Hand-over after the visit to the toy brand

The customer sells preschool toys under its own name and has them made under contract. It wants a battery-powered toy mining truck with a tipping bed, lights, sounds, short driven runs ahead and back, and a loader bucket that a child can take off and put back without tools. The plan is 100,000 a year. It sells at a middle price: cost matters a good deal, but returns hurt the brand more.

What they need:

- Children from three years, indoors, on hard floor and short-pile carpet.
- 0.5 kg of blocks in the bed and 0.2 kg in the bucket. A small child must be able to empty the full bed.
- With both loads on carpet, at least 0.25 m/s.
- Without the bucket, no more than 400 mm long, 250 mm wide and 280 mm high with the bed down. That is their shelf carton.
- No more than 1.6 kg with cells and bucket.
- Ordinary household cells, 4.5 V, about 2.5 W while driving, and two hours of driving from a set. A parent changes the cells; a child must not get at them.
- Children will push and drag the truck by hand, in both directions, and hold the wheels while it drives. Neither may harm it.
- A child will lean on it. Allow 100 N at either end.
- ASTM F963 and ISO 8124-1. Their own safety laboratory tests the first samples. It looks hardest at fingers near driven wheels and moving parts.

The contract factory assembles by hand, and its line staff change often. The customer has had whole batches back with leads plugged in wrongly and asks that this be impossible. The same goes for parents and cells. The factory can buy or make parts by any usual route, so processes and suppliers are ours to propose.

**Design reasoning**

**What the loads come to**

I allow 1.4 kg for the truck and 0.7 kg for its loads, so 2.1 kg or 21 N. With an assumed rolling resistance of 8 per cent on carpet, the wheels need 21 × 0.08 × 0.055 m = 0.09 N m. A child leaning on one end puts (100 + 21) / 2 = 60 N on each wheel there.

**1. Large wheels set the proportions.** Wheels of 110 mm on a 220 mm wheelbase suit a mining truck and leave 25 mm under the belly. Over the tyres it is 220 mm wide. The body ends about 14 mm ahead of the rear tyres, and the frame stands 14 mm inside them, so a 13 mm rod passes instead of being trapped.

**2. The child tips the bed.** The load lies about 85 mm ahead of the hinge, so lifting takes 5 N × 85 mm plus about 2 N × 80 mm for the bed, or 0.6 N m. A motor would need five times the torque that drives the truck, and a second gear train. By hand it is 2.8 N at the canopy's lip, 212 mm from the hinge. The bed tips 60 degrees. The trough's rear slope then still falls 32 degrees, so blocks slide out. Toes on the bed stop under bridges inside narrow slots, out of reach of fingers.

**3. One motor, four gear stages.** A size 260 motor gives 1.5 mN m at 6,500 rpm. Stages of 10:36, 10:34, 10:32 and 12:36 reduce 117.5 to 1. At 65 per cent efficiency the axle gets 0.115 N m at 55 rpm, which is 0.32 m/s. In every mesh acetal runs against nylon, because unlike plastics wear less on each other.

**4. The gears let go when the truck is pushed.** With a fixed train, a push at 1 m/s would spin the motor at 20,000 rpm. A one-way clutch frees only one direction. So two idlers sit on a swinging arm, which the second gear drags round by spring friction: one idler meshes for ahead, the other for back. The arm swings 82 degrees between stops. After each run the motor turns back 1.4 turns, which is 1.4 × 360 / 12.24 = 41 degrees at the arm, and parks it midway.

**5. A clutch for held wheels.** On fresh cells a stalled motor would put 6.9 mN m × 117.5 × 0.65 = 0.53 N m on the axle. A spring-loaded face ratchet beside the axle gear is meant to slip at 0.2 N m. Without friction its 45-degree ridges give 12.3 N × 8.5 mm = 0.10 N m. A friction coefficient of 0.15 raises that to 0.14, and 0.2 needs about 0.3. If the first samples do slip at 0.14, the spring must press with about 17 N to reach 0.2. This is the least certain figure in the drive.

**6. Gearbox and rear axle are one unit.** If the chassis carried the axle, two mouldings' tolerances would fall on a mesh with 0.13 mm of backlash allowance per gear. Instead the gearbox halves reach out to bearings at 55 mm each side, and two notched ribs in the chassis take side thrust. The axle is 6 mm, with a clip groove that leaves 5 mm. Bending there is 60 N × 28 mm / 12.3 mm³ = 137 MPa. A 5 mm axle with a 4 mm groove would see 267 MPa, too near the yield of mild steel. The front axle is a plain 5 mm rod, also at 137 MPa.

**7. Hollow wheels in two equal halves.** A one-piece tyre could not release the core of its hollow. Two polypropylene halves, screwed to a hub, hold a rubber-like TPE band between their treads. The band stands at least 0.4 mm proud, so it does the gripping.

**8. The bucket springs on.** A loose pin gets lost, and a screw needs a tool. Two lugs spring over 8 mm stubs on the nose. The stubs are ramped behind, so a pull, estimated at 30 N, frees them. Detents hold the bucket at 10 degrees down, teeth on the floor, and 30 degrees up. Carrying takes 0.28 kg × 9.81 × 0.1 m × cos 30° = 0.24 N m; the detent should hold about 0.3.

**9. No wire crosses a moving joint.** Eight silicone keys with carbon pills serve three lit roof buttons, two green buttons, two levers (ahead and back) and a plunger under the bed that starts the tipping sound. The keys are also the return springs. Levers and buttons have stops of their own, so a hard press doesn't crush a key.

**10. Cells and leads should fit only one way.** 2.5 W at 4.5 V is 0.56 A, or 1.1 Ah in two hours. AAA cells are too small for that at this current; three AA cells fit between the axles. Shoulders pass only a cell's pip to each plus contact. The main board's five sockets all differ in pitch, so that no plug fits a wrong one. The roof's six leads are thinner than the rest, to suit a pitch of 1 mm. A 1.1 A resettable fuse sits on the plus contact, ahead of every lead. The door needs a screwdriver, and its screw is captive.

**How the pieces are made**

- Chassis, deck, cab, roof, console and other body parts: injection-moulded ABS, with walls of about 2 mm and draft on the faces that leave the mould. It holds size and takes screws well.
- Bed, bucket and tyre halves: moulded polypropylene, which bends and takes knocks.
- Amber buttons: translucent polycarbonate, lit from the roof board.
- Gears, swing arm and clutch: moulded acetal and nylon.
- Axles and special pins: headed or cut from steel wire, knurled where they grip, zinc plated. The front axle is of cold-drawn C45, the others of mild steel.
- Cell contacts: stamped phosphor bronze, nickel plated.
- Key mats: silicone pressed onto carbon pills.
- Bought: motor, speaker, switch, fuse, sockets, gear pins, clip, and 47 thread-forming screws of one size.

**Assembly and service**

1. Fit contacts, fuse, switch and speaker to the chassis.
2. Build the rear axle and the swing arm. Lay motor, gears and axle one by one in the open gearbox base, grease, and screw on the lid.
3. Screw the gearbox into the chassis; slide in the front axle.
4. Build roof, windows and cab; screw the cab on from below.
5. Build console, mats and boards into the deck. Plug in the leads while the deck lies on its back beside the chassis, then screw it down from below.
6. Press on the wheels, set the bed on its lugs and press in its pin.
7. Fit cells and door; test every function.

Parents open only the cell door. For repair, ten screws from below release cab and deck.

**Check against the brief**

- Size: met, 353 × 220 × 250 mm against 400 × 250 × 280.
- Mass: met. The budget is 1.26 kg, though the pieces as drawn may reach 1.44 kg of the 1.6 allowed.
- Speed: missed toward the end of a set, and to be tested on fresh cells. At 4.5 V it is 0.32 m/s by calculation, with 0.115 N m against 0.09 needed. The motor runs at 8,300 rpm unloaded, and the load takes off 1,420. At 1.1 V a cell that leaves 8,300 × 3.3 / 4.5 − 1,420 = 4,670 rpm, or 0.23 m/s. To hold 0.25, the motor needs a winding for a lower voltage, pulsed by the controller on fresh cells; what that takes from the two hours has to be worked out. So has the fuse: wound for 3.3 V, the motor would draw about 0.85 × 4.5 / 3.3 = 1.2 A with the clutch slipping, and the fuse is rated for 1.1 A.
- Payloads: to be tested, the bucket's detent above all.
- Bucket on and off without tools: to be tested, because a pull of 30 N may be too much for the youngest.
- Emptying the full bed: met by calculation, 2.8 N at the lip.
- Two hours of driving: to be tested with ordinary alkaline cells.
- Pushing by hand: to be tested. Parking depends on a timed pulse, with no sensor; between 0.4 and 2.4 motor turns should do. One case stays open: the slide switch cuts everything, so switching off in mid-run leaves the arm in mesh, and a push against the run spins the motor. The controller must keep its supply until the arm is parked, which the model doesn't provide for yet.
- Held wheels: to be tested, because the slip torque depends on grease and wear.
- 100 N lean: met for both axles with the load in the middle of an end. At a corner one wheel takes nearly all of it; that is to be tested, and so are the mouldings. About 110 N on one wheel means 110 × 28 / 12.3 = 250 MPa in the front axle, too near the yield of mild steel, so it is of cold-drawn C45, which yields above 400 MPa.
- Standards: wheel gaps, slots and cell door are designed for them; the laboratory tests are to come.
- Wrong cells: to be tested. The shoulders hold a reversed cell only a few tenths of a millimetre off the plus contact. If it touched, the other two could charge it until it leaks; as only 3.0 − 1.5 = 1.5 V would then be left, the controller starts nothing below 2.4 V. A run already under way still ends by parking the swing arm, or the next push would spin the motor.
- Wrong leads: met, as no two of the five plugs share a pitch. A roof socket of 2 mm pitch might take the motor's plug. The one of 1 mm pitch is only 2.9 mm across its narrow side, walls included, and the motor's plug is over 3 mm thick.
- Cost: not costed. Moulds, bought parts and hand assembly have to be priced for 100,000 a year before release.

Other weak spots: the plain bearings have no seals, so the truck isn't for the sandpit. The controller's program and the recordings are still to be written.

I have yet to put two things into the model below: the motor winding, and a supply that lasts until the arm is parked. The winding can wait for the speed test, but the truck can't be released until both are in.

design.py (build123d, millimetres) builds the pieces and their assembly, and ends with product, the parts list, where each made piece names the folder of its shop programs. Its other words: bodies: what moves as one, the first standing still; joins: how the copies of a body hold; joints: a tree, each at 0 in the pose drawn; holds_by: the pair that keeps a setting, or hand, or load; stops: copies that meet at the end of a range; couples: gears, screws, belts and cables; followers: pushed along until they touch; rolls: how it runs on the floor; springs: their two ends; cables: drawn only; order: each copy with the way it comes from, and how far; show: about six seconds of the product at work; along: threaded on before the wire is fixed; beside: lies by the product; bends: pressed aside as the other moves; carries: the load of its use; yearly: how many are made in a year; spec: the ratings, loads, sizes and flows of such a product; turn: leaves its place by turning; drives: what moves each axis; tools: tool points with their payload. Part 1 of 3:

FILE: design.py
"""Toy mining truck with a tipping bed, a motorised rear axle, lights, sounds and a clip-on loader bucket.

x runs across, y to the rear, z up; the origin lies on the floor under the front axle.
"""

import math

from build123d import *


# ---------------------------------------------------------------- mouldings and screws
WALL = 2
DRAFT = 1
FINE_DRAFT = 0.6
SCREW_D, SCREW_LENGTH, SCREW_HEAD_D = 2.6, 8, 4.9  # thread-forming pan head screw
PILOT_D, PILOT_DEPTH, CLEAR_D, BOSS_D = 2.1, 20, 3, 5.6
LAND, HUB_LAND = 7.5, 4.5  # the straight part of a bore that grips or runs
SHUT_OFF = 3.5  # lean of an opening's edge where the mould's halves slide on each other
WELL_D, WELL_WALL, WELL_COLLAR = 6.6, 1.5, 1.5  # screw wells in the chassis
LEAD_IN = 0.3  # chamfer of bores and stubs
FINGER_GAP = 14  # a 13 mm rod passes between a driven wheel and the body (ASTM F963, ISO 8124-1)

# ---------------------------------------------------------------- wheels and axles
WHEELBASE = 220
WHEEL_R, WHEEL_HALF, TRACK_HALF = 55, 27, 83
AXLE_Z = WHEEL_R
AXLE_D, AXLE_HALF, KNURL_LENGTH = 5, 96, 18
AXLE_GRIP_D, AXLE_BORE_D = 4.92, 5.3
DRIVE_D, DRIVE_STEP, DRIVE_PLAY = 6, 76, 0.2  # the rear axle is stouter between its wheel seats
BEARING_END, BEARING_LENGTH = 55, 19
BAND_HALF, BAND_SEAT_R, BAND_RIBS, BAND_STRETCH = 8, 53, 60, 0.5
TYRE_WALL, TYRE_FLOOR, TYRE_LUGS, DISH_R = 1.5, 1.4, 36, 34
HUB_TUBE_D, HUB_FACE, HUB_CROWN, HUB_LIP, HUB_STUDS, HUB_STUD_R = 9.6, 17, 19.8, 24, 8, 14
WHEEL_SCREWS, WHEEL_SCREW_R = 3, 21

# ---------------------------------------------------------------- chassis, deck and cab
BELLY_Z, SEAM_Z = 25, 72
NOSE_Y, BODY_FRONT, BODY_REAR, TAIL_Y = -57, 70, WHEELBASE - WHEEL_R - FINGER_GAP, 288
KEEL_HALF, CAB_HALF, BODY_HALF = 34, 42, 86
FRAME_HALF, FRAME_TOP = 42, 104  # rear frame
CHIN = (48, -44)  # height at which the nose turns under, and where it meets the belly
BODY_TOP, SHOULDER_R, BILGE_R = 120, 47, 28
GUARD_FRONT, GUARD_TOP, GUARD_R = BODY_REAR - 12, 128, 24
RIM_WIDTH, RIM_PROUD, RIB_Y = 5, 1.8, 95
REST_HALF, REST_FRONT, REST_REAR, REST_GROOVE_PITCH = 21, 86, 134, 14
AXLE_BOSS_D, AXLE_BOSS_END = 18, 49
HOOD, HOOD_R, CAB_EDGE_R = [(NOSE_Y, 108), (-38, 121)], 14, 6
SHOULDER_Z = HOOD[1][1]
GLASS_HALF, GLASS_FOOT, GLASS_REAR, CAB_TOP = 33.5, 110, 52, 146
SCREEN = [(-47, GLASS_FOOT), (-17, CAB_TOP)]
SCREEN_HALF, SCREEN_SILL, SCREEN_HEAD = 25, 124, 143
SIDE_WINDOW = [(-28, 126, 1), (-2, 126, 1), (-2, 142, 1), (-15, 142, 1)]
DRUM_Y, DRUM_Z, DRUM_R, DRUM_PROUD = 28, 130, 27, 1.5
GRILLE_HALF, GRILLE_FOOT_HALF, GRILLE_FOOT, GRILLE_HEAD = 31, 27, 54, 97
GRILLE_LAP, GRILLE_BACK, GRILLE_SLATS, GRILLE_RIB_X = 3, -52.8, 6, 6
HOOD_SCREWS = [(x, -38, 104) for x in (-18, 18)]  # x, y and height of the joint
EAR_SCREWS = [(x, 79, SEAM_Z) for x in (-25, 25)]
DECK_SCREWS = [(-10, 78, 104), (-56, 84, 102), (-56, 139, 102), (56, 139, 102), (-28, 277, 90), (28, 277, 90)]
BODY_SCREWS = HOOD_SCREWS + EAR_SCREWS + DECK_SCREWS
LEAD_NOTCH, EAR_NOTCH_HALF, NOTCH_TOP = (3, 20), 31, 85
LEAD_D, CLIP_WALL, CLIP_DEPTH, CLIP_PITCH, CLIP_Z = 1, 1.4, 6, 3.6, 60  # slotted ribs that hold the leads off seam and screw wells
SPEAKER_CLIP, MOTOR_CLIP, LEAD_COMB, BED_CLIP, BED_CLIP_Z = (8, 80), (-38, 128), (58, 112), (19, 228), 88

# ---------------------------------------------------------------- roof and keys
ROOF_HALF = 30
ROOF = [(-15, CAB_TOP), (-9, 154.5), (48, 166.5)]
AMBER_Y, AMBER_PITCH, AMBER_SIZE, AMBER_TOP, AMBER_SEAT = 7, 16.5, (12, 16), 163.5, 151.7
AMBER_KEYS = [(k * AMBER_PITCH, AMBER_Y) for k in (-1, 0, 1)]
KEY_TRAVEL, KEY_HEIGHT, KEY_PRELOAD, KEY_FLANGE, MAT_BASE = 1.5, 5, 0.3, 1.2, 1
KEY_SEAT = KEY_HEIGHT - KEY_PRELOAD
PILL_GAP, MAT_GRIP = 1, 0.3  # a key closes after 0.7 mm, and its rubber takes the rest
PILL_D, PILL_THICK = 2.5, 0.5
BOARD = 1.6
ROOF_BOARD_Z, ROOF_BOARD = 148, (-26, 26, -3, 25)  # top face and outline
ROOF_BOARD_SCREWS = [(x, 20) for x in (-19, 19)]
ROOF_LAMPS = [(x, y - 6) for x, y in AMBER_KEYS]
LEAD_PITCH, LEAD_HOLE = 2, 0.8
ROOF_LEAD_D = 0.8  # 28 AWG, to suit the 1 mm pitch of the roof's plug
ROOF_LEADS = [((k - 2.5) * LEAD_PITCH, 22) for k in range(6)]
ROOF_SCREWS, ROOF_SPIGOT_Z = [(s * x, y) for x, y in ((18, 36), (21, -7.5)) for s in (-1, 1)], CAB_TOP - 1
PANE_WALL, PANE_FOOT, PANE_REAR = 1.6, 122, 42

# ---------------------------------------------------------------- console
CONSOLE, CONSOLE_PROUD, CONSOLE_FOOT = (24, 96, 75.5, 134), 4, 80
CONSOLE_ROWS = (88, 114)
GREEN_X, GREEN_D, GREEN_TOP, GREEN_SEAT = 52, 11, 127, 117
LEVER_X, LEVER_Z, LEVER_HALF, LEVER_TAIL, LEVER_REST = 72, 103, 4, 9, 3
LEVER_ELBOW, LEVER_KNOB, KNOB_R, STEM_R, SHROUD_R = (10, 1), (26, 16), 8, 3.8, 9
LEVER_SWING = round(math.degrees(math.atan(KEY_TRAVEL / LEVER_TAIL)), 1)
LEVER_SLOT, LEVER_STOP = 4.5, 12.5  # the slot's end inward of the pivot, and the height of the horn that meets it
LEVER_PIN_D, LEVER_PIN_LENGTH = 3, 42
LEVER_HOLES = (LEVER_PIN_D - 0.05, LEVER_PIN_D + 0.1)  # the front one grips the knurl
CONSOLE_MID = sum(CONSOLE_ROWS) / 2
CONSOLE_KEYS = [(x, y) for x in (GREEN_X, LEVER_X - LEVER_TAIL) for y in CONSOLE_ROWS]
DECK_OPENING, DECK_OPENING_Z = (40, 90, 79.5, 122.5), 95
MAIN_BOARD_Z, MAIN_BOARD = 97, (0, 69, 78, 124)  # upper face and outline
SOCKET_FLOOR = 1.2
BOARD_SOCKETS, EDGE_SOCKET = [(31, 84), (31, 118)], (66, 128.5, 101)
CONSOLE_SOCKETS = [(x, y, MAIN_BOARD_Z) for x, y in BOARD_SOCKETS] + [EDGE_SOCKET]
MAT_BOSS, MAT_POST, BOARD_POST, MAT_POST_D = (62, CONSOLE_MID), (49, CONSOLE_MID), (4, CONSOLE_MID), 3.4
# Each lead has a plug of another pitch, so that none fits another's socket: x, y, ways, pitch, the socket's size, and height when mated
PLUGS = {
    "supply": (41, 83, 2, 2.5, (7.4, 5.75, 7), 9.8),  # JST XH
    "motor": (7, 120, 2, 2, (7.95, 5, 6.6), 8),  # JST PH
    "speaker": (19, 120, 2, 1.5, (6, 3.7, 4.7), 6),  # JST ZH
    "bed": (43, 120, 2, 1.25, (5.75, 4.25, 4.05), 7.3),  # JST GH
    "roof": (12, 82, 6, 1, (8, 2.9, 4.25), 5),  # JST SH
}

# ---------------------------------------------------------------- bed
BED_WALL, BED_DRAFT = 2.2, FINE_DRAFT
BED_HALF, CAP_HALF, BED_TOP, BED_FLOOR, BED_FRONT, BED_REAR = 91.5, 93, 250, 150, 96, 296
BED_CHAMFER = (205, 132)  # the wide floor begins here under the front wall
TROUGH_Z, TROUGH_HALF, TROUGH_LEAN, TROUGH_FLARE, TROUGH_HEEL = 131, 41, 16, 4.4, 256  # the heel slopes 32 degrees down when the bed is tipped
CANOPY_Z = 211
BED_RIM = [(50, CANOPY_Z), (50.1, 215, 2), (82, 243, 3), (100, 243.5), (142, BED_TOP, 8), (291, 187.4, 4), (294, 180)]
BED_SKIRT = [BED_RIM[-1], (289, 182), (141, 244), (108, 238), (BED_FRONT + 1, CANOPY_Z), (50, CANOPY_Z)]
LEDGE, LEDGE_HEIGHT, LEDGE_R = (73, 103, 47, 78), 7.5, 14
BLISTER, BLISTER_R = (68, 83, 246), 9
BED_RIBS = (150, 185, 220, 255)
HINGE_Y, HINGE_Z, HINGE_PIN_D, BED_TIP = 262, 122, 4, 60
BED_LUG_X, DECK_LUG_X, LUG_THICK, CAM_R, CAM_THROW, RUNNER_LEAN = 24.5, 28.7, 4, 9, 1.7, 10
TOE_X, CHEEK_X = DECK_LUG_X + LUG_THICK, DECK_LUG_X + 2 * LUG_THICK  # each stop toe swings in a slot that no 5 mm rod enters
TOE_FRONT, TOE_REAR, TOE_DROP, BRIDGE_SPAN = 9, 11.5, 17.3, (6.9, 19)  # from the hinge; the span is where the bridge meets the toe's edge
LUG_FRONT, LUG_REAR, LUG_R = HINGE_Y - 25, HINGE_Y + 11, 7
HINGE_HOLE, HINGE_KNURL_D, HINGE_LAND = HINGE_PIN_D + 0.15, HINGE_PIN_D + 0.22, 3.3
HINGE_PIN_HALF = CHEEK_X + 1.75
HINGE_PIN_PROFILE = [
    (0, -HINGE_PIN_HALF - 1.6), (2.7, -HINGE_PIN_HALF - 1.6), (3.2, -HINGE_PIN_HALF - 1.1), (3.2, -HINGE_PIN_HALF), (HINGE_KNURL_D / 2, -HINGE_PIN_HALF),
    (HINGE_KNURL_D / 2, HINGE_LAND - HINGE_PIN_HALF), (HINGE_PIN_D / 2, HINGE_LAND + LEAD_IN - HINGE_PIN_HALF),
    (HINGE_PIN_D / 2, HINGE_PIN_HALF + 0.5), (HINGE_PIN_D / 2 - 0.4, HINGE_PIN_HALF + 1.2), (0, HINGE_PIN_HALF + 1.2),
]
PLUNGER, PLUNGER_D = (BED_LUG_X, HINGE_Y + 1), 4.4
BED_BOARD_Z, BED_BOARD = 93.5, (10.5, 38.5, 250, 270)
BED_BOARD_SCREWS = [(PLUNGER[0] + d, PLUNGER[1]) for d in (-10, 10)]
BED_LEADS = [(18 + k * LEAD_PITCH, 253) for k in range(2)]

# ---------------------------------------------------------------- bucket
BUCKET_PLACE, BUCKET_TURN = (234.5, 69, 0), 32
BUCKET_HALF, BUCKET_WAIST, BUCKET_STEP, BUCKET_TOP = 78, 66, (18, 17), 66
BUCKET_BACK = [(62, 0, 12), (89, 20, 12), (99, BUCKET_TOP + 4)]
BUCKET_WALL = 2.2
BUCKET_RIM = [(1, BUCKET_WALL), (6, 25, 2), (48, 29, 8), (80, 55), (92, BUCKET_TOP), (98.8, BUCKET_TOP), (107, 32, 6)]
SPILL_HALF, SPILL_SIDE_Z = 40, 53
TEETH, TOOTH_PITCH, TOOTH_LENGTH, TOOTH_ROOT, TOOTH_TIP = 4, 40, 11, 22, 15
ARM_X, ARM_THICK, ARM_R, EYE_Y = 36.6, 4.2, 16, 146
ARM_FLARE, ARM_TIP = 1.8, 1.2  # the tips lean out and are ramped inside, so that they find the stubs
SIDE_RING, SIDE_RING_D, SKID_LENGTH = (74, 25), 12, 14
STUB_Y, STUB_Z, STUB_D, STUB_ROOT, STUB_END = -44, 44, 8, 34.3, 37.6  # the bucket's seat on the lower nose
STUB_TAPER, STUB_CHAMFER, STUB_RAMP = 15, 1.1, 38  # the front carries the load; over the ramp behind, a pull of about 30 N takes the bucket off
BUCKET_LIFTS = (-10, 30)  # its detents: teeth on the floor, and carrying, which holds about 0.3 N m
DETENT_R, DETENT_ANGLE, NIB_END, NIB_D, NIB_FLANK = 12, 80, 36.4, 1.2, 45

# ---------------------------------------------------------------- drive
# Spur gears of 20 degrees: module, teeth, profile shift, and from where to where along x.
MOTOR_PINION = (0.5, 10, 0.3, -5.5, 1.8)
FIRST_WHEEL, FIRST_PINION = (0.5, 36, -0.3, -4.5, -1.5), (0.6, 10, 0.3, -1.5, 3.3)
SECOND_WHEEL, SECOND_PINION = (0.6, 34, -0.3, -0.5, 2.5), (0.6, 10, 0.3, 2.5, 7.2)
IDLER = (0.6, 16, 0, 3.3, 7.2)
THIRD_WHEEL, THIRD_PINION = (0.6, 32, 0, 3.8, 7), (0.8, 12, 0.3, 7, 14)
AXLE_GEAR = (0.8, 36, -0.3, 9.5, 13.5)
BACKLASH = 0.16  # in modules, of each gear
GEAR_PIN_D, GEAR_PIN_LENGTH, GEAR_BORE_D, GEAR_HUB_D, GEAR_FLOAT, GEAR_RECESS = 2, 28, 2.2, 4.6, 0.45, 1.2
CHAMBER, CHAMBER_DEPTH, GEARBOX_RIM = (-6, 18, 152, 237), 16.5, 2.5
MOTOR_FACE, MOTOR_D, MOTOR_LENGTH, MOTOR_SHAFT_D, MOTOR_SHAFT_END = -8.2, 23.8, 26.9, 2, 8.8  # size 260 can motor
MOTOR_NOSE, MOTOR_TAIL, MOTOR_BLOCK, MOTOR_TAG = (6.15, 1.7), (10, 2.3), (9, 4, 13.4), 3  # its two bosses, and the terminal block that keeps it from turning
MOTOR_WINDOW = 5.5  # the lid's window round that block is long enough to pass the motor lead's JST PH plug
OUTRIGGER_D, MOTOR_END_SEAT = 13, 10.3
ARM_PLATE, ARM_STUB_D, ARM_HUB_D, ARM_SPREAD = (7.7, 9.9), 3, 6.2, 85  # an idler stands that many degrees to each side of the nose
SECOND_FLOAT = 0.4  # the second gear's end float between the pin's collar and the swing arm
DRAG_SEAT = ARM_PLATE[0] - SECOND_FLOAT
ARM_NOSE, ARM_NOSE_THICK, ARM_NOSE_END, ARM_STOP_X = 10.5, 2.4, 15, 13
IDLER_PLAY = 0.15  # the load draws idler and third gear together by the play of their bores
DRAG_D, DRAG_WIRE, DRAG_COILS, DRAG_LENGTH, DRAG_FREE = 3.4, 0.3, 4, 4, 5.6  # 1.1 N on the second gear: 0.5 mN m swing the arm
ARM_PIN_COLLAR_D, ARM_PIN_COLLAR, THRUST_FACE = 3.8, 1, SECOND_WHEEL[3] - 0.1
CLUTCH_SLEEVE_D, CLUTCH_R, CLUTCH_TEETH, CLUTCH_TOOTH = 9, 9, 6, 1
CLUTCH_ENDS, CLUTCH_SEAT_D, DRIVE_SHOULDER_D = (3, 16), 6.2, 8  # the hub slides along the plain axle, and grips only on its raised knurl
CLIP_FACE, CLIP_GROOVE_D, CLIP_GROOVE, CLIP_THICK = -4.5, 5, 0.74, 0.7  # DIN 6799 size 5
SPRING_SEAT, SPRING_D, SPRING_WIRE, SPRING_COILS, SPRING_FREE = CLIP_FACE + 1.6, 12, 0.9, 4, 22.5  # 12.3 N fitted, 13.3 N on the ridges' crests
GEARBOX_SCREWS = [(-14, 176), (25.5, 156), (6, 243.5)]
GEARBOX_TAIL = (GEARBOX_SCREWS[2][0], GEARBOX_SCREWS[2][1] + 4)
GEARBOX_PEGS = [(-14, 190), (25.5, 182)]
GEARBOX_MOUNTS = [(-14, 204), (25.5, 204)]
FRAME_RIBS = (GEARBOX_MOUNTS[0][1], CHAMBER[3] - 3)  # one through the mounts' bosses, one at the chamber's rear wall
FRAME_RIB, FRAME_RIB_TOP, FRAME_RIB_PLAY = 1, AXLE_Z - GEARBOX_RIM - 0.5, 0.2
THIRD_TO_SECOND, FIRST_HUB_END = 19.2, 4

# ---------------------------------------------------------------- cells, speaker and switch
CELL_D, CELL_LENGTH, CELL_PITCH = 14.3, 50.3, 15  # IEC LR6 (AA)
BATTERY_Y, BATTERY_HALF, BATTERY_TOP = 113.5, (28.5, 22.7), 42.2
CELL_Z = 34.7
CELL_ROWS = [BATTERY_Y + k * CELL_PITCH for k in (-1, 0, 1)]
CELL_WAYS = (1, -1, 1)  # the side of each plus pole
PIP_GATE, PIP_GATE_Y, PLUS_REST = CELL_LENGTH / 2 - 0.7, 5.1, 25.55  # shoulders pass only a cell's pip to the plus finger, which rests on its slot's edge
DOOR_LAP, DOOR_TAB_X, DOOR_TAB_HALF, DOOR_SCREW_Y, DOOR_EAR_HALF = 2, 12, 4, 143.5, 6
DOOR_FRONT = BATTERY_Y - BATTERY_HALF[1] - DOOR_LAP
INSERT_Z, INSERT_D, INSERT_LENGTH = 33.2, 4, 4  # M3 heat-set insert
CONTACT, CONTACT_WIDTH, CONTACT_Z, CONTACT_SCREW_X = 0.4, 8, 52.6, 19
CONTACT_BEND_R, CONTACT_LEAN, CONTACT_KINK, CONTACT_TIP, CONTACT_BITE = 1, 6, 40, 3, 0.2
BRIDGE_HEEL, END_HEEL, CONTACT_FOOT_END, CONTACT_TAG_X, CONTACT_TAG_D = 15, 10.5, 23, 12.5, 1.2
BRIDGE_Y, END_Y = -CELL_PITCH / 2, CELL_PITCH  # from the middle of the box, on the right; the left is turned half round
FUSE_D, FUSE_THICK, FUSE_LEG, FUSE_PITCH = 8.9, 3, 0.5, 5.1
SPEAKER_Y, SPEAKER_D, SPEAKER_Z, SPEAKER_HEIGHT, SPEAKER_TAG, SOUND_SLOT_PITCH = 40, 40, 28, 12, 15, 5.5
CLAMP_X, CLAMP_Z = 26, 35
FOAM_D, FOAM_FREE, FOAM_FITTED = 9, 2, 1.4
CLAMP_ARCH = [(CLAMP_X - 4, CLAMP_Z), (11, SPEAKER_Z + SPEAKER_HEIGHT + FOAM_FITTED)]
SWITCH_X, SWITCH_Y, SWITCH_Z, SWITCH_HOLES, SWITCH_THROW, SWITCH_LUG_PITCH, SWITCH_HEIGHT = 46, 112, 35, 19, 3, 4, 10


def slope(degrees):
    return math.tan(math.radians(degrees))


def polar(radius, degrees, centre=(0, 0)):
    return centre[0] + radius * math.cos(math.radians(degrees)), centre[1] + radius * math.sin(math.radians(degrees))


def turned(point, degrees, centre=(0, 0)):
    """The point, given from the centre, after a turn about it."""
    return polar(math.hypot(*point), math.degrees(math.atan2(point[1], point[0])) + degrees, centre)


def centres(a, b):
    """The distance at which two gears mesh."""
    return a[0] * ((a[1] + b[1]) / 2 + a[2] + b[2])


REAR_AXLE = (WHEELBASE, AXLE_Z)
THIRD_AXIS = (WHEELBASE - centres(AXLE_GEAR, THIRD_PINION), AXLE_Z)
SECOND_AXIS = (THIRD_AXIS[0] - THIRD_TO_SECOND, AXLE_Z)
FIRST_AXIS = (SECOND_AXIS[0] - centres(SECOND_WHEEL, FIRST_PINION), AXLE_Z)
MOTOR_AXIS = (FIRST_AXIS[0] - centres(FIRST_WHEEL, MOTOR_PINION), AXLE_Z)
ARM_REACH = centres(SECOND_PINION, IDLER) + 0.05
IDLER_TO_THIRD = centres(IDLER, THIRD_WHEEL) + IDLER_PLAY
ARM_ANGLE = math.degrees(math.acos((ARM_REACH**2 + THIRD_TO_SECOND**2 - IDLER_TO_THIRD**2) / (2 * ARM_REACH * THIRD_TO_SECOND)))
ARM_SWING = 2 * (ARM_SPREAD - ARM_ANGLE)
IDLER_AXES = [polar(ARM_REACH, angle, SECOND_AXIS) for angle in (ARM_ANGLE, ARM_ANGLE - 2 * ARM_SPREAD)]  # for ahead, and for back
HUB_ENDS = (CHAMBER[0] + GEAR_FLOAT, CHAMBER[1] - GEAR_FLOAT)
PIN_ENDS = [(CHAMBER[0] + CHAMBER[1] + s * GEAR_PIN_LENGTH) / 2 for s in (-1, 1)]
SPRING_LENGTH = AXLE_GEAR[3] - SPRING_SEAT
CONTACT_SCREWS = [(s * CONTACT_SCREW_X, BATTERY_Y + s * y) for s in (1, -1) for y in (BRIDGE_Y, END_Y)]
SWITCH_SCREWS = [(SWITCH_X, SWITCH_Y + s * SWITCH_HOLES / 2) for s in (-1, 1)]
CLAMP_SCREWS = [(s * CLAMP_X, SPEAKER_Y) for s in (-1, 1)]
FLOOR_Z = BELLY_Z + WALL
SIDES = (-1, 1)
CUT, KEEP = Mode.SUBTRACT, Mode.INTERSECT


# ================================================================ sketches and features
def outline(*corners, inset=0):
    """A face through corners (x, y) or (x, y, radius), its edges moved inward by inset."""
    points, radii = [Vector(*c[:2]) for c in corners], [c[2] if len(c) > 2 else 0 for c in corners]
    if sum(a.cross(b).Z for a, b in zip(points, points[1:] + points[:1])) < 0:
        points, radii = points[::-1], radii[::-1]
    runs = []
    for k, (point, radius) in enumerate(zip(points, radii)):
        come, go = (point - points[k - 1]).normalized(), (points[(k + 1) % len(points)] - point).normalized()
        turn = math.atan2(come.cross(go).Z, come.dot(go))
        inward = Vector(0, 0, 1).cross(come + go).normalized()
        point += inward * (inset / math.cos(turn / 2))
        radius = max(radius - math.copysign(1, turn) * inset, 0) if radius else 0
        leg, rise = radius * abs(math.tan(turn / 2)), radius * (1 / math.cos(turn / 2) - 1)
        runs.append([point - come * leg, point + inward * math.copysign(rise, turn), point + go * leg] if radius else [point])
    edges = []
    for run, following in zip(runs, runs[1:] + runs[:1]):
        if len(run) > 1:
            edges.append(Edge.make_three_point_arc(*run))
        if (run[-1] - following[0]).length > 1e-6:
            edges.append(Edge.make_line(run[-1], following[0]))
    return Face(Wire(edges))


def pad(x0, x1, y0, y1, radius=0, inset=0):
    return outline((x0, y0, radius), (x1, y0, radius), (x1, y1, radius), (x0, y1, radius), inset=inset)


def spot(x, y, width, length, radius=0, inset=0):
    return pad(x - width / 2, x + width / 2, y - length / 2, y + length / 2, radius, inset)


def draw(face, z0, z1, mode=Mode.ADD, draft=DRAFT, on=Plane.XY):
    """Extrudes the face from level z0 to z1, narrowing by the draft."""
    with BuildPart(mode=Mode.PRIVATE) as feature:
        extrude(face, abs(z1 - z0), taper=draft)
    add(on.offset(z0).location * (feature.part if z1 > z0 else feature.part.mirror(Plane.XY)), mode=mode)


def across(face, x0, x1, mode=Mode.ADD, draft=0):
    """Extrudes a side profile (y, z) from x0 to x1."""
    draw(face, x0, x1, mode, draft, Plane.YZ)


def along(face, y0, y1, mode=Mode.ADD, draft=0):
    """Extrudes a cross section (x, z) from y0 to y1."""
    draw(face, -y0, -y1, mode, draft, Plane.XZ)


def peg(x, y, d, z0, z1, mode=Mode.ADD, draft=0, on=Plane.XY):
    """A round feature, d across at level z0, that widens by the draft toward z1."""
    base = Plane(on.from_local_coords((x, y, z0)), x_dir=on.x_dir, z_dir=on.z_dir * math.copysign(1, z1 - z0))
    height = abs(z1 - z0)
    add(Solid.make_cone(d / 2, d / 2 + height * slope(draft), height, base) if draft else Solid.make_cylinder(d / 2, height, base), mode=mode)


def spin(*corners, mode=Mode.ADD, on=Plane.XY, inset=0):
    """Revolves a profile (radius, height) about the plane's normal."""
    with BuildPart(mode=Mode.PRIVATE) as feature:
        revolve(Plane.XZ.location * outline(*corners, inset=inset), Axis.Z)
    add(on.location * feature.part, mode=mode)


def axis_x(y, z):
    return Plane((0, y, z), x_dir=(0, 1, 0), z_dir=(1, 0, 0))


def pilot(x, y, tip, root):
    """The hole of a screw boss, cored down toward the wall."""
    peg(x, y, PILOT_D, tip, tip + math.copysign(min(abs(root - tip), PILOT_DEPTH), root - tip), CUT, -FINE_DRAFT)


def boss(x, y, tip, root):
    peg(x, y, BOSS_D, tip, root + math.copysign(0.5, root - tip), draft=FINE_DRAFT)
    pilot(x, y, tip, root)


def lead_in(d, z, way, on=Plane.XY):
    """Chamfers the mouth at level z of a bore that runs on along way."""
    peg(0, 0, d + 2 * LEAD_IN, z, z + way * (LEAD_IN + 0.05), CUT, -45, on)


def lead_clip(x, y, tip, root, slots=1, turn=0):
    """A rib with slots that grip leads running along y, or turned; each slot's mouth is flared"""
    way, half = math.copysign(1, tip - root), LEAD_D / 2 + 0.05
    with BuildPart(mode=Mode.PRIVATE) as clip:
        draw(spot(0, 0, slots * CLIP_PITCH + 3, CLIP_WALL), tip, root, draft=-FINE_DRAFT)
        for k in range(slots):
            flank = [(half + 0.6, tip), (half + 0.06, tip - way), (half, tip - way * CLIP_DEPTH)]
            along(Pos((k - (slots - 1) / 2) * CLIP_PITCH, 0) * outline(*flank, *[(-u, z) for u, z in flank[::-1]]), -2, 2, CUT)
    return Location((x, y, 0), (0, 0, turn)) * clip.part


def shell_form(half, y0, y1, far, side_r, end_r, inset):
    """A drafted, round-edged body from the seam up or down to the level far."""
    far -= math.copysign(inset, far - SEAM_Z)
    with BuildPart(mode=Mode.PRIVATE) as form:
        draw(pad(-half, half, y0, y1, inset=inset), SEAM_Z, far)
        fillet([e for e in form.edges().filter_by(Axis.Y) if abs(e.center().Z - far) < 0.01], side_r - inset)
        if end_r > inset:
            ends = form.faces().sort_by(Axis.Y)
            fillet([e for f in (ends[0], ends[-1]) for e in f.edges() if abs(e.center().Z - SEAM_Z) > 0.01], end_r - inset)
    return form.part


def shoulder_z(x, inset):
    """Height of the body's round shoulder at x."""
    return BODY_TOP - SHOULDER_R + math.sqrt((SHOULDER_R - inset) ** 2 - max(abs(x) - BODY_HALF + SHOULDER_R, 0) ** 2)


# ================================================================ chassis
def hull(inset):
    """The chassis' skin, or with an inset the room in it."""
    with BuildPart(mode=Mode.PRIVATE) as form:
        add(shell_form(KEEL_HALF, NOSE_Y, BODY_FRONT + 15, BELLY_Z, 5, 3, inset))
        across(
            outline((CHIN[1], BELLY_Z), (NOSE_Y, CHIN[0]), (NOSE_Y - 9, CHIN[0] + 16), (NOSE_Y - 9, BELLY_Z - 9), (CHIN[1] + 5, BELLY_Z - 9), inset=-inset),
            -50, 50, CUT,
        )
        add(shell_form(BODY_HALF, BODY_FRONT, BODY_REAR, BELLY_Z, BILGE_R, 3, inset))
        add(shell_form(FRAME_HALF, BODY_REAR - 15, TAIL_Y, BELLY_Z, 8, 5, inset))
    return form.part


def grille_outline(inset=0):
    corners = [(GRILLE_FOOT_HALF, GRILLE_FOOT, 1), (GRILLE_HALF, SEAM_Z), (GRILLE_HALF - (GRILLE_HEAD - SEAM_Z) * slope(SHUT_OFF), GRILLE_HEAD, 1)]
    return outline(*corners, *[(-x, *rest) for x, *rest in corners[::-1]], inset=inset)


def grille_rib(side):
    return pad(side * GRILLE_RIB_X - 1.1, side * GRILLE_RIB_X + 1.1, GRILLE_BACK - 0.2, GRILLE_BACK + 5)


def frame_rib(y):
    """A rib from wall to wall whose notch holds the gear chamber against the wheels' side thrust; the notch's mouth is flared"""
    middle, mouth, foot = (CHAMBER[0] + CHAMBER[1]) / 2, FRAME_RIB_TOP - 1, AXLE_Z - CHAMBER_DEPTH - WALL - 0.5
    half = lambda z: CHAMBER[1] - middle + WALL + FRAME_RIB_PLAY - (AXLE_Z - z) * slope(DRAFT)
    flank = [(half(mouth) + 1, mouth + 1.5), (half(mouth), mouth), (half(foot), foot, 2)]
    with BuildPart(mode=Mode.PRIVATE) as rib:
        draw(spot(0, y, 2 * FRAME_HALF, FRAME_RIB), FRAME_RIB_TOP, BELLY_Z, draft=-FINE_DRAFT)
        along(Pos(middle, 0) * outline(*flank, *[(-x, *rest) for x, *rest in flank[::-1]]), y - 2, y + 2, CUT)
    return rib.part


def axle_slot(inset=0):
    seat = OUTRIGGER_D / 2 + 0.15
    half = lambda z: seat + 0.05 + (z - AXLE_Z) * slope(SHUT_OFF)
    top, foot = SEAM_Z + 1, AXLE_Z - seat
    return outline(
        (WHEELBASE - half(top), top), (WHEELBASE - half(foot), foot, seat - 0.1), (WHEELBASE + half(foot), foot, seat - 0.1),
        (WHEELBASE + half(top), top), inset=inset,
    )


def door_outline(inset=0):
    x, rear = BATTERY_HALF[0] + DOOR_LAP, 2 * BATTERY_Y - DOOR_FRONT
    corners = [(x, DOOR_FRONT, 2), (x, rear, 2), (DOOR_EAR_HALF, rear), (DOOR_EAR_HALF, DOOR_SCREW_Y + 5.5, 4)]
    return outline(*corners, *[(-x, *rest) for x, *rest in corners[::-1]], inset=inset)


def battery_outline(inset=0):
    return spot(0, BATTERY_Y, 2 * BATTERY_HALF[0], 2 * BATTERY_HALF[1], inset=inset)


def tab_window(side):
    """Where a tab of the battery door lies on the floor, open from above."""
    return spot(side * DOOR_TAB_X, DOOR_FRONT - 1.7, 2 * DOOR_TAB_HALF + 0.6, 3.4)


def battery_box():
    """Box for three AA cells with door seat, cradles, polarity shoulders and signs, contact bosses and the boss of the door's insert"""
    with BuildPart(mode=Mode.PRIVATE) as box:
        draw(door_outline(-WALL), FLOOR_Z - 0.5, FLOOR_Z + WALL, draft=0)
        draw(battery_outline(0.1 - WALL), FLOOR_Z, BATTERY_TOP + WALL)
        peg(0, DOOR_SCREW_Y, 9.6, INSERT_Z, FLOOR_Z, draft=DRAFT)
        peg(0, DOOR_SCREW_Y, INSERT_D, INSERT_Z, INSERT_Z - INSERT_LENGTH, CUT)
        peg(0, DOOR_SCREW_Y, 6.6, FLOOR_Z - 1, FLOOR_Z + 1.2, CUT)
        peg(0, DOOR_SCREW_Y, 3.4, FLOOR_Z, INSERT_Z, CUT)
        with BuildPart(mode=CUT):
            draw(battery_outline(), FLOOR_Z, BATTERY_TOP)
            for side in SIDES:
                draw(spot(side * BATTERY_HALF[0] / 2, BATTERY_Y, 1.6, 2 * BATTERY_HALF[1] + 1), BATTERY_TOP + 0.5, CELL_Z + 2.5, CUT)
            for y, way in zip(CELL_ROWS, CELL_WAYS):
                peg(y, CELL_Z, CELL_D + 0.3, -CONTACT_SCREW_X, CONTACT_SCREW_X, on=Plane.YZ)
                for side in SIDES:
                    edge = PLUS_REST if side == way else BATTERY_HALF[0] - 4.4
                    slot = pad(side * edge, side * (BATTERY_HALF[0] - 0.4), y - CONTACT_WIDTH / 2 - 0.3, y + CONTACT_WIDTH / 2 + 0.3)
                    draw(slot, BATTERY_TOP - 0.5, BATTERY_TOP + WALL + 0.5, draft=0)
                    for size in ((6, 1.2), (1.2, 6))[:1 + (side == way)]:
                        draw(spot(side * 8, y, *size), BATTERY_TOP - 0.5, BATTERY_TOP + 0.5, draft=0)
        for y, way in zip(CELL_ROWS, CELL_WAYS):
            gate, wall, foot = way * PIP_GATE, way * (BATTERY_HALF[0] + 0.5), CELL_Z - 6
            for side in SIDES:
                with BuildPart():
                    draw(pad(gate, wall, y + side * PIP_GATE_Y - 0.7, y + side * PIP_GATE_Y + 0.7), BATTERY_TOP + 0.2, foot, draft=FINE_DRAFT)
                    along(outline((gate, foot + 2.5), (gate + way * 2.5, foot), (gate, foot)), y - CELL_PITCH / 2, y + CELL_PITCH / 2, CUT)
        for x, y in CONTACT_SCREWS:
            boss(x, y, CONTACT_Z, BATTERY_TOP + WALL)
    return box.part


def stub(side):
    """What an eye of the bucket springs over: tapered, chamfered, ramped behind and cored"""
    radius, root, land = STUB_D / 2, KEEL_HALF - 1, STUB_END - STUB_CHAMFER
    tip = radius - (land - STUB_ROOT) * slope(STUB_TAPER)
    with BuildPart(mode=Mode.PRIVATE) as form:
        profile = [(0, root), (radius + 0.05, root), (radius, STUB_ROOT), (tip, land), (tip - STUB_CHAMFER, STUB_END), (0, STUB_END)]
        spin(*[(r, side * x) for r, x in profile], on=axis_x(STUB_Y, STUB_Z))
        ramp = [(STUB_ROOT - slope(STUB_RAMP), radius + 1), (STUB_END + 1, radius - (STUB_END + 1 - STUB_ROOT) / slope(STUB_RAMP)), (STUB_END + 1, radius + 1)]
        draw(outline(*[(side * x, STUB_Y + y) for x, y in ramp]), STUB_Z - STUB_D, STUB_Z + STUB_D, CUT, 0)
        peg(STUB_Y, STUB_Z, 3, side * (STUB_END + 1), side * (KEEL_HALF - 0.4), CUT, -DRAFT, Plane.YZ)
    return form.part


def make_chassis():
    with BuildPart() as chassis:
        # Ledge that carries the cab over the narrow keel
        draw(
            outline((-CAB_HALF, NOSE_Y, CAB_EDGE_R), (CAB_HALF, NOSE_Y, CAB_EDGE_R), (CAB_HALF, BODY_FRONT + 1), (-CAB_HALF, BODY_FRONT + 1)), SEAM_Z,
            SEAM_Z - 3,
        )
        along(
            outline((-CAB_HALF - 1, SEAM_Z), (-CAB_HALF - 1, SEAM_Z - 1.8), (0, SEAM_Z - 2.9), (CAB_HALF + 1, SEAM_Z - 1.8), (CAB_HALF + 1, SEAM_Z)),
            NOSE_Y - 1, BODY_FRONT + 2, KEEP,
        )
        add(hull(0))
        # Front axle bosses, the bucket's stubs and their detent nibs
        with BuildPart():
            for side in SIDES:
                root = side * (KEEL_HALF - 1)
                peg(0, AXLE_Z, AXLE_BOSS_D, side * AXLE_BOSS_END, root, draft=DRAFT, on=Plane.YZ)
                spin(
                    (4.9, side * (AXLE_BOSS_END + 1)), (4.9, side * KEEL_HALF), (7, side * KEEL_HALF), (7.3, side * (AXLE_BOSS_END + 1)), mode=CUT,
                    on=axis_x(0, AXLE_Z),
                )
                peg(0, AXLE_Z, 9.6, side * BEARING_END, root, draft=DRAFT, on=Plane.YZ)
                add(stub(side))
                peg(*polar(DETENT_R, DETENT_ANGLE, (STUB_Y, STUB_Z)), NIB_D, side * NIB_END, root, draft=NIB_FLANK, on=Plane.YZ)
        # The room, less the ribs behind the grille and those that brace the gearbox
        with BuildPart(mode=CUT):
            add(hull(WALL))
            for side in SIDES:
                draw(grille_rib(side), BELLY_Z, SEAM_Z - 8, CUT, FINE_DRAFT)
            for y in FRAME_RIBS:
                add(frame_rib(y), mode=CUT)
        # Battery box, speaker seat, bosses, screw wells and lead clips
        with BuildPart():
            seat = SPEAKER_D / 2
            spin(
                (seat - 1.4, FLOOR_Z - 0.5), (seat + 1.7, FLOOR_Z - 0.5), (seat + 1.6, SPEAKER_Z + 2), (seat + 0.25, SPEAKER_Z + 2),
                (seat + 0.2, SPEAKER_Z), (seat - 1.3, SPEAKER_Z), on=Plane((0, SPEAKER_Y, 0)),
            )
            for places, tip in ((CLAMP_SCREWS, CLAMP_Z), (SWITCH_SCREWS, SWITCH_Z), (GEARBOX_MOUNTS, AXLE_Z - GEARBOX_RIM)):
                for x, y in places:
                    boss(x, y, tip, FLOOR_Z)
            for x, y, z in BODY_SCREWS:
                peg(x, y, WELL_D + 2 * WELL_WALL, z + WELL_COLLAR * (z > SEAM_Z), BELLY_Z + 1, draft=DRAFT)
            add(battery_box())
            for place in (SPEAKER_CLIP, MOTOR_CLIP):
                add(lead_clip(*place, CLIP_Z, FLOOR_Z - 0.5))
            add(lead_clip(*LEAD_COMB, CLIP_Z, FLOOR_Z - 0.5, 3, 90))
        # Openings
        for x, y in GEARBOX_MOUNTS:
            pilot(x, y, AXLE_Z - GEARBOX_RIM, FLOOR_Z)
        with BuildPart(mode=CUT):
            for x, y, z in BODY_SCREWS:
                rise = z - WALL - BELLY_Z + 1
                spin(
                    (0, BELLY_Z - 1), (WELL_D / 2 + rise * slope(DRAFT), BELLY_Z - 1), (WELL_D / 2, z - WALL), (CLEAR_D / 2, z - WALL),
                    (CLEAR_D / 2, z), (BOSS_D / 2 + 0.2, z), (BOSS_D / 2 + 0.55, z + 2), (0, z + 2), on=Plane((x, y, 0)),
                )
            peg(0, AXLE_Z, AXLE_BORE_D, -BEARING_END - 1, BEARING_END + 1, on=Plane.YZ)
            for side in SIDES:
                peg(0, AXLE_Z, AXLE_BORE_D + 2 * LEAD_IN, side * BEARING_END, side * (BEARING_END - 1), draft=-45, on=Plane.YZ)
            across(axle_slot(), -FRAME_HALF - 1, FRAME_HALF + 1)
            along(grille_outline(-0.15), NOSE_Y - 1, NOSE_Y + WALL + 1.5)
            draw(door_outline(), BELLY_Z, FLOOR_Z, draft=0)
            for side in SIDES:
                draw(spot(side * DOOR_TAB_X, DOOR_FRONT + 1.2, 2 * DOOR_TAB_HALF + 0.6, 2.4), FLOOR_Z - 0.5, FLOOR_Z + WALL, draft=0)
                draw(tab_window(side), FLOOR_Z - 0.15, FLOOR_Z + WALL + 1, draft=0)
            for k in range(-2, 3):
                draw(spot(0, SPEAKER_Y + SOUND_SLOT_PITCH * k, 30 - 2 * k * k, 2.2, 1), BELLY_Z - 0.5, FLOOR_Z + 0.5, draft=0)
            draw(spot(SWITCH_X, SWITCH_Y, 4.6, 4.6 + SWITCH_THROW), BELLY_Z - 0.5, FLOOR_Z + 0.5, draft=0)
    return chassis.part


def make_battery_door():
    with BuildPart() as door:
        draw(door_outline(0.3), BELLY_Z, FLOOR_Z, draft=0)
        for side in SIDES:
            draw(spot(side * DOOR_TAB_X, DOOR_FRONT - 0.2, 2 * DOOR_TAB_HALF, 4.6), FLOOR_Z, FLOOR_Z + 1.4, draft=3)
        peg(0, DOOR_SCREW_Y, 3.3, BELLY_Z, FLOOR_Z, CUT)
    return door.part


def make_speaker_clamp():
    top = CLAMP_ARCH[1][1]
    with BuildPart() as clamp:
        under = [(CLAMP_X + 4, CLAMP_Z), *CLAMP_ARCH]
        over = [(11.5, top + WALL), (CLAMP_X - 3.5, CLAMP_Z + WALL), (CLAMP_X + 4, CLAMP_Z + WALL)]
        along(outline(*under[::-1], *over[::-1], *[(-x, z) for x, z in over], *[(-x, z) for x, z in under]), SPEAKER_Y - 5, SPEAKER_Y + 5)
        draw(spot(0, SPEAKER_Y, 2 * CLAMP_X + 7.6, 9.6, 2), CLAMP_Z, top + WALL + 1, KEEP)
        for x, y in CLAMP_SCREWS:
            peg(x, y, CLEAR_D, CLAMP_Z, top, CUT)
    return clamp.part


def contact_path():
    """Under side of a battery contact in (x, z): start of the first bend, and length of the finger between its bends."""
    lean, outer = math.radians(CONTACT_LEAN), CONTACT_BEND_R + CONTACT
    drop = CONTACT_Z - CONTACT_BEND_R - CELL_Z - (CONTACT_BEND_R + outer) * math.sin(lean)
    finger = drop / math.cos(lean)
    return CELL_LENGTH / 2 - CONTACT_BITE + outer - (CONTACT_BEND_R + outer) * math.cos(lean) + finger * math.sin(lean), finger


def contact_foot(heel, width):
    return outline((heel, -width / 2, 1), (CONTACT_FOOT_END, -width / 2), (CONTACT_FOOT_END, width / 2), (heel, width / 2, 1))


def contact_form(rows, foot):
    """A foot with a sprung finger for each row."""
    start, finger = contact_path()
    with BuildPart(mode=Mode.PRIVATE) as contact:
        draw(foot, CONTACT_Z, CONTACT_Z + CONTACT, draft=0)
        for y in rows:
            with BuildSketch(Plane.XZ.offset(-y)):
                with BuildLine():
                    flat = Line((CONTACT_SCREW_X, CONTACT_Z + CONTACT / 2), (start, CONTACT_Z + CONTACT / 2))
                    root = JernArc(flat @ 1, flat % 1, CONTACT_BEND_R + CONTACT / 2, -90 - CONTACT_LEAN)
                    leaf = Line(root @ 1, root @ 1 + (root % 1) * finger)
                    kink = JernArc(leaf @ 1, leaf % 1, CONTACT_BEND_R + CONTACT / 2, CONTACT_KINK)
                    Line(kink @ 1, kink @ 1 + (kink % 1) * CONTACT_TIP)
                trace(line_width=CONTACT)
            extrude(amount=CONTACT_WIDTH / 2, both=True)
        peg(CONTACT_SCREW_X, 0, CLEAR_D, CONTACT_Z - 1, CONTACT_Z + 1, CUT)
    return contact.part


def make_bridge_contact():
    with BuildPart() as contact:
        add(contact_form((-CELL_PITCH / 2, CELL_PITCH / 2), contact_foot(BRIDGE_HEEL, CELL_PITCH + CONTACT_WIDTH)))
    return contact.part


def make_end_contact():
    with BuildPart() as contact:
        add(contact_form((0,), contact_foot(END_HEEL, CONTACT_WIDTH)))
        peg(CONTACT_TAG_X, 0, CONTACT_TAG_D, CONTACT_Z - 1, CONTACT_Z + 1, CUT)
    return contact.part


# ================================================================ cab
def hood_form(inset):
    (y0, z0), (y1, z1) = HOOD
    rear = BODY_FRONT - 0.2
    lean = lambda z: (z - SEAM_Z) * slope(DRAFT)
    with BuildPart(mode=Mode.PRIVATE) as form:
        across(
            outline(
                (NOSE_Y + lean(SEAM_Z - 9), SEAM_Z - 9), (y0 + lean(z0), z0, HOOD_R), (y1, z1, HOOD_R), (rear - lean(z1), z1),
                (rear - lean(SEAM_Z - 9), SEAM_Z - 9), inset=inset,
            ),
            -50, 50,
        )
        draw(pad(-CAB_HALF, CAB_HALF, NOSE_Y - 9, rear + 9, inset=inset), SEAM_Z, z1 + 5, KEEP)
        sides = form.faces().sort_by(Axis.X)
        fillet([e for f in (sides[0], sides[-1]) for e in f.edges() if e.center().Z > SEAM_Z + 1 and e.center().Y < BODY_FRONT - 5], CAB_EDGE_R - inset)
    return form.part


def glass_form(inset, foot=GLASS_FOOT):
    """The glasshouse under its top plate."""
    with BuildPart(mode=Mode.PRIVATE) as form:
        draw(pad(-GLASS_HALF, GLASS_HALF, SCREEN[0][0] - 5, GLASS_REAR, inset=inset), GLASS_FOOT, CAB_TOP - inset, draft=DRAFT)
        across(outline(screen_point(100), screen_point(170), (GLASS_REAR + 9, 170), (GLASS_REAR + 9, 100), inset=inset), -50, 50, KEEP)
        split(bisect_by=Plane.XY.offset(foot))
    return form.part


def screen_point(z, depth=0):
    """The point (y, z) that lies depth under the windscreen's slope at height z."""
    (y0, z0), (y1, z1) = SCREEN
    length = math.hypot(y1 - y0, z1 - z0)
    return y0 + (z - z0) * (y1 - y0) / (z1 - z0) + depth * (z1 - z0) / length, z - depth * (y1 - y0) / length


def drum_form(side, inset):
    flare = (DRUM_Z + DRUM_R - SEAM_Z) * slope(DRAFT)
    inner = GLASS_HALF - 2 + inset * 0.8
    with BuildPart(mode=Mode.PRIVATE) as form:
        top = [(DRUM_Y + s * (DRUM_R - 0.4), DRUM_Z + DRUM_R, DRUM_R - 0.1) for s in (1, -1)]
        across(outline((DRUM_Y - DRUM_R + 0.4 - flare, SEAM_Z), (DRUM_Y + DRUM_R - 0.4 + flare, SEAM_Z), *top, inset=inset), side * 20, side * 50)
        if inset:
            across(pad(DRUM_Y - DRUM_R - 0.9 + inset, DRUM_Y + DRUM_R + 0.9 - inset, SEAM_Z, SEAM_Z + inset + 0.01), side * 20, side * 50)
        outer = CAB_HALF + DRUM_PROUD - inset
        along(
            outline(
                (side * (inner - flare), SEAM_Z), (side * outer, SEAM_Z), (side * (outer - flare), DRUM_Z + DRUM_R + 1),
                (side * inner, DRUM_Z + DRUM_R + 1),
            ),
            DRUM_Y - 40, DRUM_Y + 40, KEEP,
        )
    return form.part


def cab_room(inset):
    with BuildPart(mode=Mode.PRIVATE) as room:
        add(hood_form(inset))
        add(glass_form(inset))
    return room.part


def make_cab():
    with BuildPart() as cab:
        # Glasshouse with a rim round the roof
        draw(pad(-GLASS_HALF, GLASS_HALF, SCREEN[0][0] - 5, GLASS_REAR), GLASS_FOOT, ROOF[2][1] + 1)
        across(
            outline(
                SCREEN[0], SCREEN[1], (ROOF[0][0] + 0.4, CAB_TOP), (ROOF[1][0] + 0.4, ROOF[1][1] - 0.4, 4), (GLASS_REAR + 1, ROOF[2][1] + 0.5),
                (GLASS_REAR + 1, GLASS_FOOT),
            ),
            -50, 50, KEEP,
        )
        add(hood_form(0))
        for side in SIDES:
            add(drum_form(side, 0))
        draw(pad(-ROOF_HALF - 0.6, ROOF_HALF + 0.6, SCREEN[0][0], ROOF[2][0] + 0.6), CAB_TOP + 30, CAB_TOP, CUT, FINE_DRAFT)
        # The room, less the hood's bosses and the ribs behind the grille
        with BuildPart(mode=CUT):
            add(cab_room(WALL))
            for side in SIDES:
                add(drum_form(side, WALL))
                draw(grille_rib(side), SHOULDER_Z + 8, GRILLE_HEAD - 6, CUT, FINE_DRAFT)
            for x, y, z in HOOD_SCREWS:
                peg(x, y, BOSS_D, z, CAB_TOP, CUT, FINE_DRAFT)
        for x, y, z in HOOD_SCREWS:
            pilot(x, y, z, SHOULDER_Z - 3)
        # Windscreen, side windows, grille
        across(
            outline(
                screen_point(SCREEN_SILL, -1), screen_point(SCREEN_HEAD, -1), screen_point(SCREEN_HEAD, WALL + 0.01),
                screen_point(SCREEN_SILL, WALL + 0.01),
            ),
            -SCREEN_HALF, SCREEN_HALF, CUT,
        )
        for side in SIDES:
            across(outline(*SIDE_WINDOW), side * (GLASS_HALF + 0.5), side * (GLASS_HALF - 3.5), CUT, 2)
        along(grille_outline(-0.15), NOSE_Y - 1, NOSE_Y + WALL + 1.5, CUT)
        # Top plate with room for the roof board, rear ears and a notch for the roof lead
        draw(pad(-24, 24, 0, 27, 3), CAB_TOP + 0.5, CAB_TOP - WALL - 0.5, CUT, 0)
        for x, y in ROOF_SCREWS:
            peg(x, y, CLEAR_D, CAB_TOP - WALL - 1, CAB_TOP + 1, CUT)
            peg(x, y, BOSS_D + 0.4, ROOF_SPIGOT_Z, CAB_TOP + 1, CUT)
        for x, y, z in EAR_SCREWS:
            draw(pad(x - 4, x + 4, BODY_FRONT - 1.5, y + 4), z, z + 2.5)
            draw(pad(x - 0.8, x + 0.8, BODY_FRONT - 1.5, y - 1.5), z, z + 6.5)
            peg(x, y, BOSS_D, z + 8, z, draft=FINE_DRAFT)
            pilot(x, y, z, z + 8)
        along(notch(*LEAD_NOTCH), BODY_FRONT - 4, BODY_FRONT + 1, CUT)
    return cab.part


def notch(x0, x1):
    return outline((x0, SEAM_Z - 1), (x1, SEAM_Z - 1), (x1 - 1, NOTCH_TOP, 2), (x0 + 1, NOTCH_TOP, 2))


def make_windows():
    with BuildPart() as windows:
        add(glass_form(WALL + 0.15, PANE_FOOT).moved(Location((0, 0, 0.15))))
        add(glass_form(WALL + 0.15 + PANE_WALL).moved(Location((0, 0, 0.15))), mode=CUT)
        across(windows_trim(), -50, 50, CUT)
        draw(pad(-23, 23, 12, 27, 3), CAB_TOP, CAB_TOP - 5, CUT, 0)
        for x, y in ROOF_SCREWS:
            peg(x, y, CLEAR_D, CAB_TOP - 5, CAB_TOP, CUT)
    return windows.part


def windows_trim():
    """What is left open under and behind the panes."""
    return outline(
        (-70, SEAM_Z), (-70, PANE_FOOT + 0.3), (2, PANE_FOOT + 0.3), (9, CAB_TOP - 7), (PANE_REAR, CAB_TOP - 6), (PANE_REAR + 0.3, CAB_TOP - WALL),
        (70, CAB_TOP - WALL), (70, SEAM_Z),
    )

def make_grille():
    face, flange = NOSE_Y + 0.9, GRILLE_BACK - 1.6
    with BuildPart() as grille:
        along(pad(-GRILLE_FOOT_HALF + 2, GRILLE_FOOT_HALF - 2, GRILLE_FOOT - GRILLE_LAP, GRILLE_HEAD + GRILLE_LAP, 2), GRILLE_BACK, flange, draft=DRAFT)
        along(grille_outline(), GRILLE_BACK, face, draft=DRAFT)
        pitch = (GRILLE_HEAD - GRILLE_FOOT) / (GRILLE_SLATS + 1)
        for k in range(1, GRILLE_SLATS + 1):
            along(spot(0, GRILLE_FOOT + k * pitch, 2 * GRILLE_FOOT_HALF - 3, 2.4), face + 0.1, face - 0.6, draft=20)
        for x0, x1 in ((-24, -GRILLE_RIB_X - 1), (-GRILLE_RIB_X + 1, GRILLE_RIB_X - 1), (GRILLE_RIB_X + 1, 24)):
            along(pad(x0, x1, GRILLE_FOOT + 2, GRILLE_HEAD - 2, 1), GRILLE_BACK, face + 1.6, CUT, 2)
    return grille.part


def roof_form(inset):
    (y0, z0), (y1, z1), (y2, z2) = ROOF
    with BuildPart(mode=Mode.PRIVATE) as form:
        draw(pad(-ROOF_HALF, ROOF_HALF, y0 - 5, y2, 1.5, inset), CAB_TOP, z2 + 1, draft=FINE_DRAFT)
        across(outline((2 * y0 - y1, 2 * z0 - z1), (y1, z1, 4), (2 * y2 - y1, 2 * z2 - z1), (2 * y2 - y1, 2 * z0 - z1), inset=inset), -50, 50, KEEP)
    return form.part


def amber_outline(x, y, inset=0):
    return spot(x, y, *AMBER_SIZE, AMBER_SIZE[0] / 2, inset)


def make_roof():
    with BuildPart() as roof:
        add(roof_form(0))
        with BuildPart(mode=CUT):
            add(roof_form(1.8))
            for x, y in AMBER_KEYS:
                draw(amber_outline(x, y, -1.6), ROOF[2][1], AMBER_SEAT, CUT, FINE_DRAFT)
            for places, tip in ((ROOF_BOARD_SCREWS, ROOF_BOARD_Z), (ROOF_SCREWS, CAB_TOP)):
                for x, y in places:
                    peg(x, y, BOSS_D, tip, ROOF[2][1], CUT, FINE_DRAFT)
        for x, y in AMBER_KEYS:
            draw(amber_outline(x, y, -0.35), AMBER_SEAT - 0.5, ROOF[2][1], CUT, FINE_DRAFT)
        for x, y in ROOF_BOARD_SCREWS:
            pilot(x, y, ROOF_BOARD_Z, ROOF_BOARD_Z + 10)
        for x, y in ROOF_SCREWS:
            peg(x, y, BOSS_D, ROOF_SPIGOT_Z, CAB_TOP)
            pilot(x, y, ROOF_SPIGOT_Z, CAB_TOP + (15.5 if y > AMBER_Y else 6))
    return roof.part


def make_amber_button():
    foot = AMBER_SEAT - KEY_FLANGE
    with BuildPart() as button:
        draw(amber_outline(0, 0), foot, AMBER_TOP)
        fillet(button.edges().group_by(Axis.Z)[-1], 4.5)
        draw(amber_outline(0, 0, -1.2), foot, AMBER_SEAT)
        with BuildPart(mode=CUT) as room:
            draw(amber_outline(0, 0, 1.5), foot, AMBER_TOP - 1.5)
            fillet(room.edges().group_by(Axis.Z)[-1], 3)
        peg(0, 0, 2.6, ROOF_BOARD_Z + KEY_SEAT, AMBER_TOP - 1, draft=FINE_DRAFT)
    return button.part


# ================================================================ key mats and boards
def key_form(x, y, inset=0):
    """The hollow under a key: its skirt folds until the pill meets the board."""
    spin((0, -1), (3.4 + inset, -1), (3.4 + inset, MAT_BASE - 0.1), (2 + inset, 2.6 + inset), (0, 2.6 + inset), on=Plane((x, y, 0)))


def key_mat(base, keys, holes, windows=()):
    """Silicone mat; a carbon pill is bonded under each key in the mould."""
    with BuildPart(mode=Mode.PRIVATE) as mat:
        draw(base, 0, MAT_BASE, draft=0)
        for x, y in keys:
            spin((0, 0), (4.2, 0), (4.2, MAT_BASE), (2.5, 3), (2.2, KEY_HEIGHT), (0, KEY_HEIGHT), on=Plane((x, y, 0)))
            with BuildPart(mode=CUT):
                key_form(x, y)
            peg(x, y, PILL_D, PILL_GAP + PILL_THICK, 3, draft=3)
        for x, y, d in holes:
            peg(x, y, d, -1, MAT_BASE + 1, CUT)
        for x, y in windows:
            draw(spot(x, y, 4.4, 2.4, 0.5), -1, MAT_BASE + 1, CUT, 0)
    return mat.part


def make_roof_mat():
    x, y = ROOF_BOARD_SCREWS[1]
    corners = [(x + 5, -2.4, 2), (x + 5, y + 4.5, 3), (x - 4.5, y + 4.5, 3), (x - 4.5, AMBER_Y + 6)]
    with BuildPart() as mat:
        add(
            key_mat(
                outline(*corners, *[(-x, *rest) for x, *rest in corners[::-1]]), AMBER_KEYS, [(x, y, BOSS_D - MAT_GRIP) for x, y in ROOF_BOARD_SCREWS],
                ROOF_LAMPS,
            ),
        )
    return mat.part


def make_console_mat():
    base = pad(MAT_POST[0] - 4, CONSOLE_KEYS[-1][0] + 4.8, CONSOLE_ROWS[0] - 5.5, CONSOLE_ROWS[1] + 5.5, 2)
    with BuildPart() as mat:
        add(key_mat(base, CONSOLE_KEYS, [(*MAT_BOSS, BOSS_D - MAT_GRIP), (*MAT_POST, MAT_POST_D - MAT_GRIP)]))
    return mat.part


def make_bed_mat():
    with BuildPart() as mat:
        add(key_mat(spot(*PLUNGER, 28.4, 11, 3), [PLUNGER], [(x, y, BOSS_D - MAT_GRIP) for x, y in BED_BOARD_SCREWS]))
    return mat.part


def board_form(edge, screws, leads=()):
    with BuildPart(mode=Mode.PRIVATE) as board:
        draw(pad(*edge), 0, BOARD, draft=0)
        for places, d in ((screws, CLEAR_D), (leads, LEAD_HOLE)):
            for x, y in places:
                peg(x, y, d, 0, BOARD, CUT)
    return board.part


def make_main_board():
    """It hangs with its parts downward, so its own x runs against the truck's."""
    x0, x1, y0, y1 = MAIN_BOARD
    with BuildPart() as board:
        add(board_form((-x1, -x0, y0, y1), [(-x, y) for x, y in BOARD_SOCKETS + [MAT_BOSS]]))
    return board.part


def make_roof_board():
    with BuildPart() as board:
        add(board_form(ROOF_BOARD, ROOF_BOARD_SCREWS, ROOF_LEADS))
    return board.part


def make_bed_board():
    with BuildPart() as board:
        add(board_form(BED_BOARD, BED_BOARD_SCREWS, BED_LEADS))
    return board.part
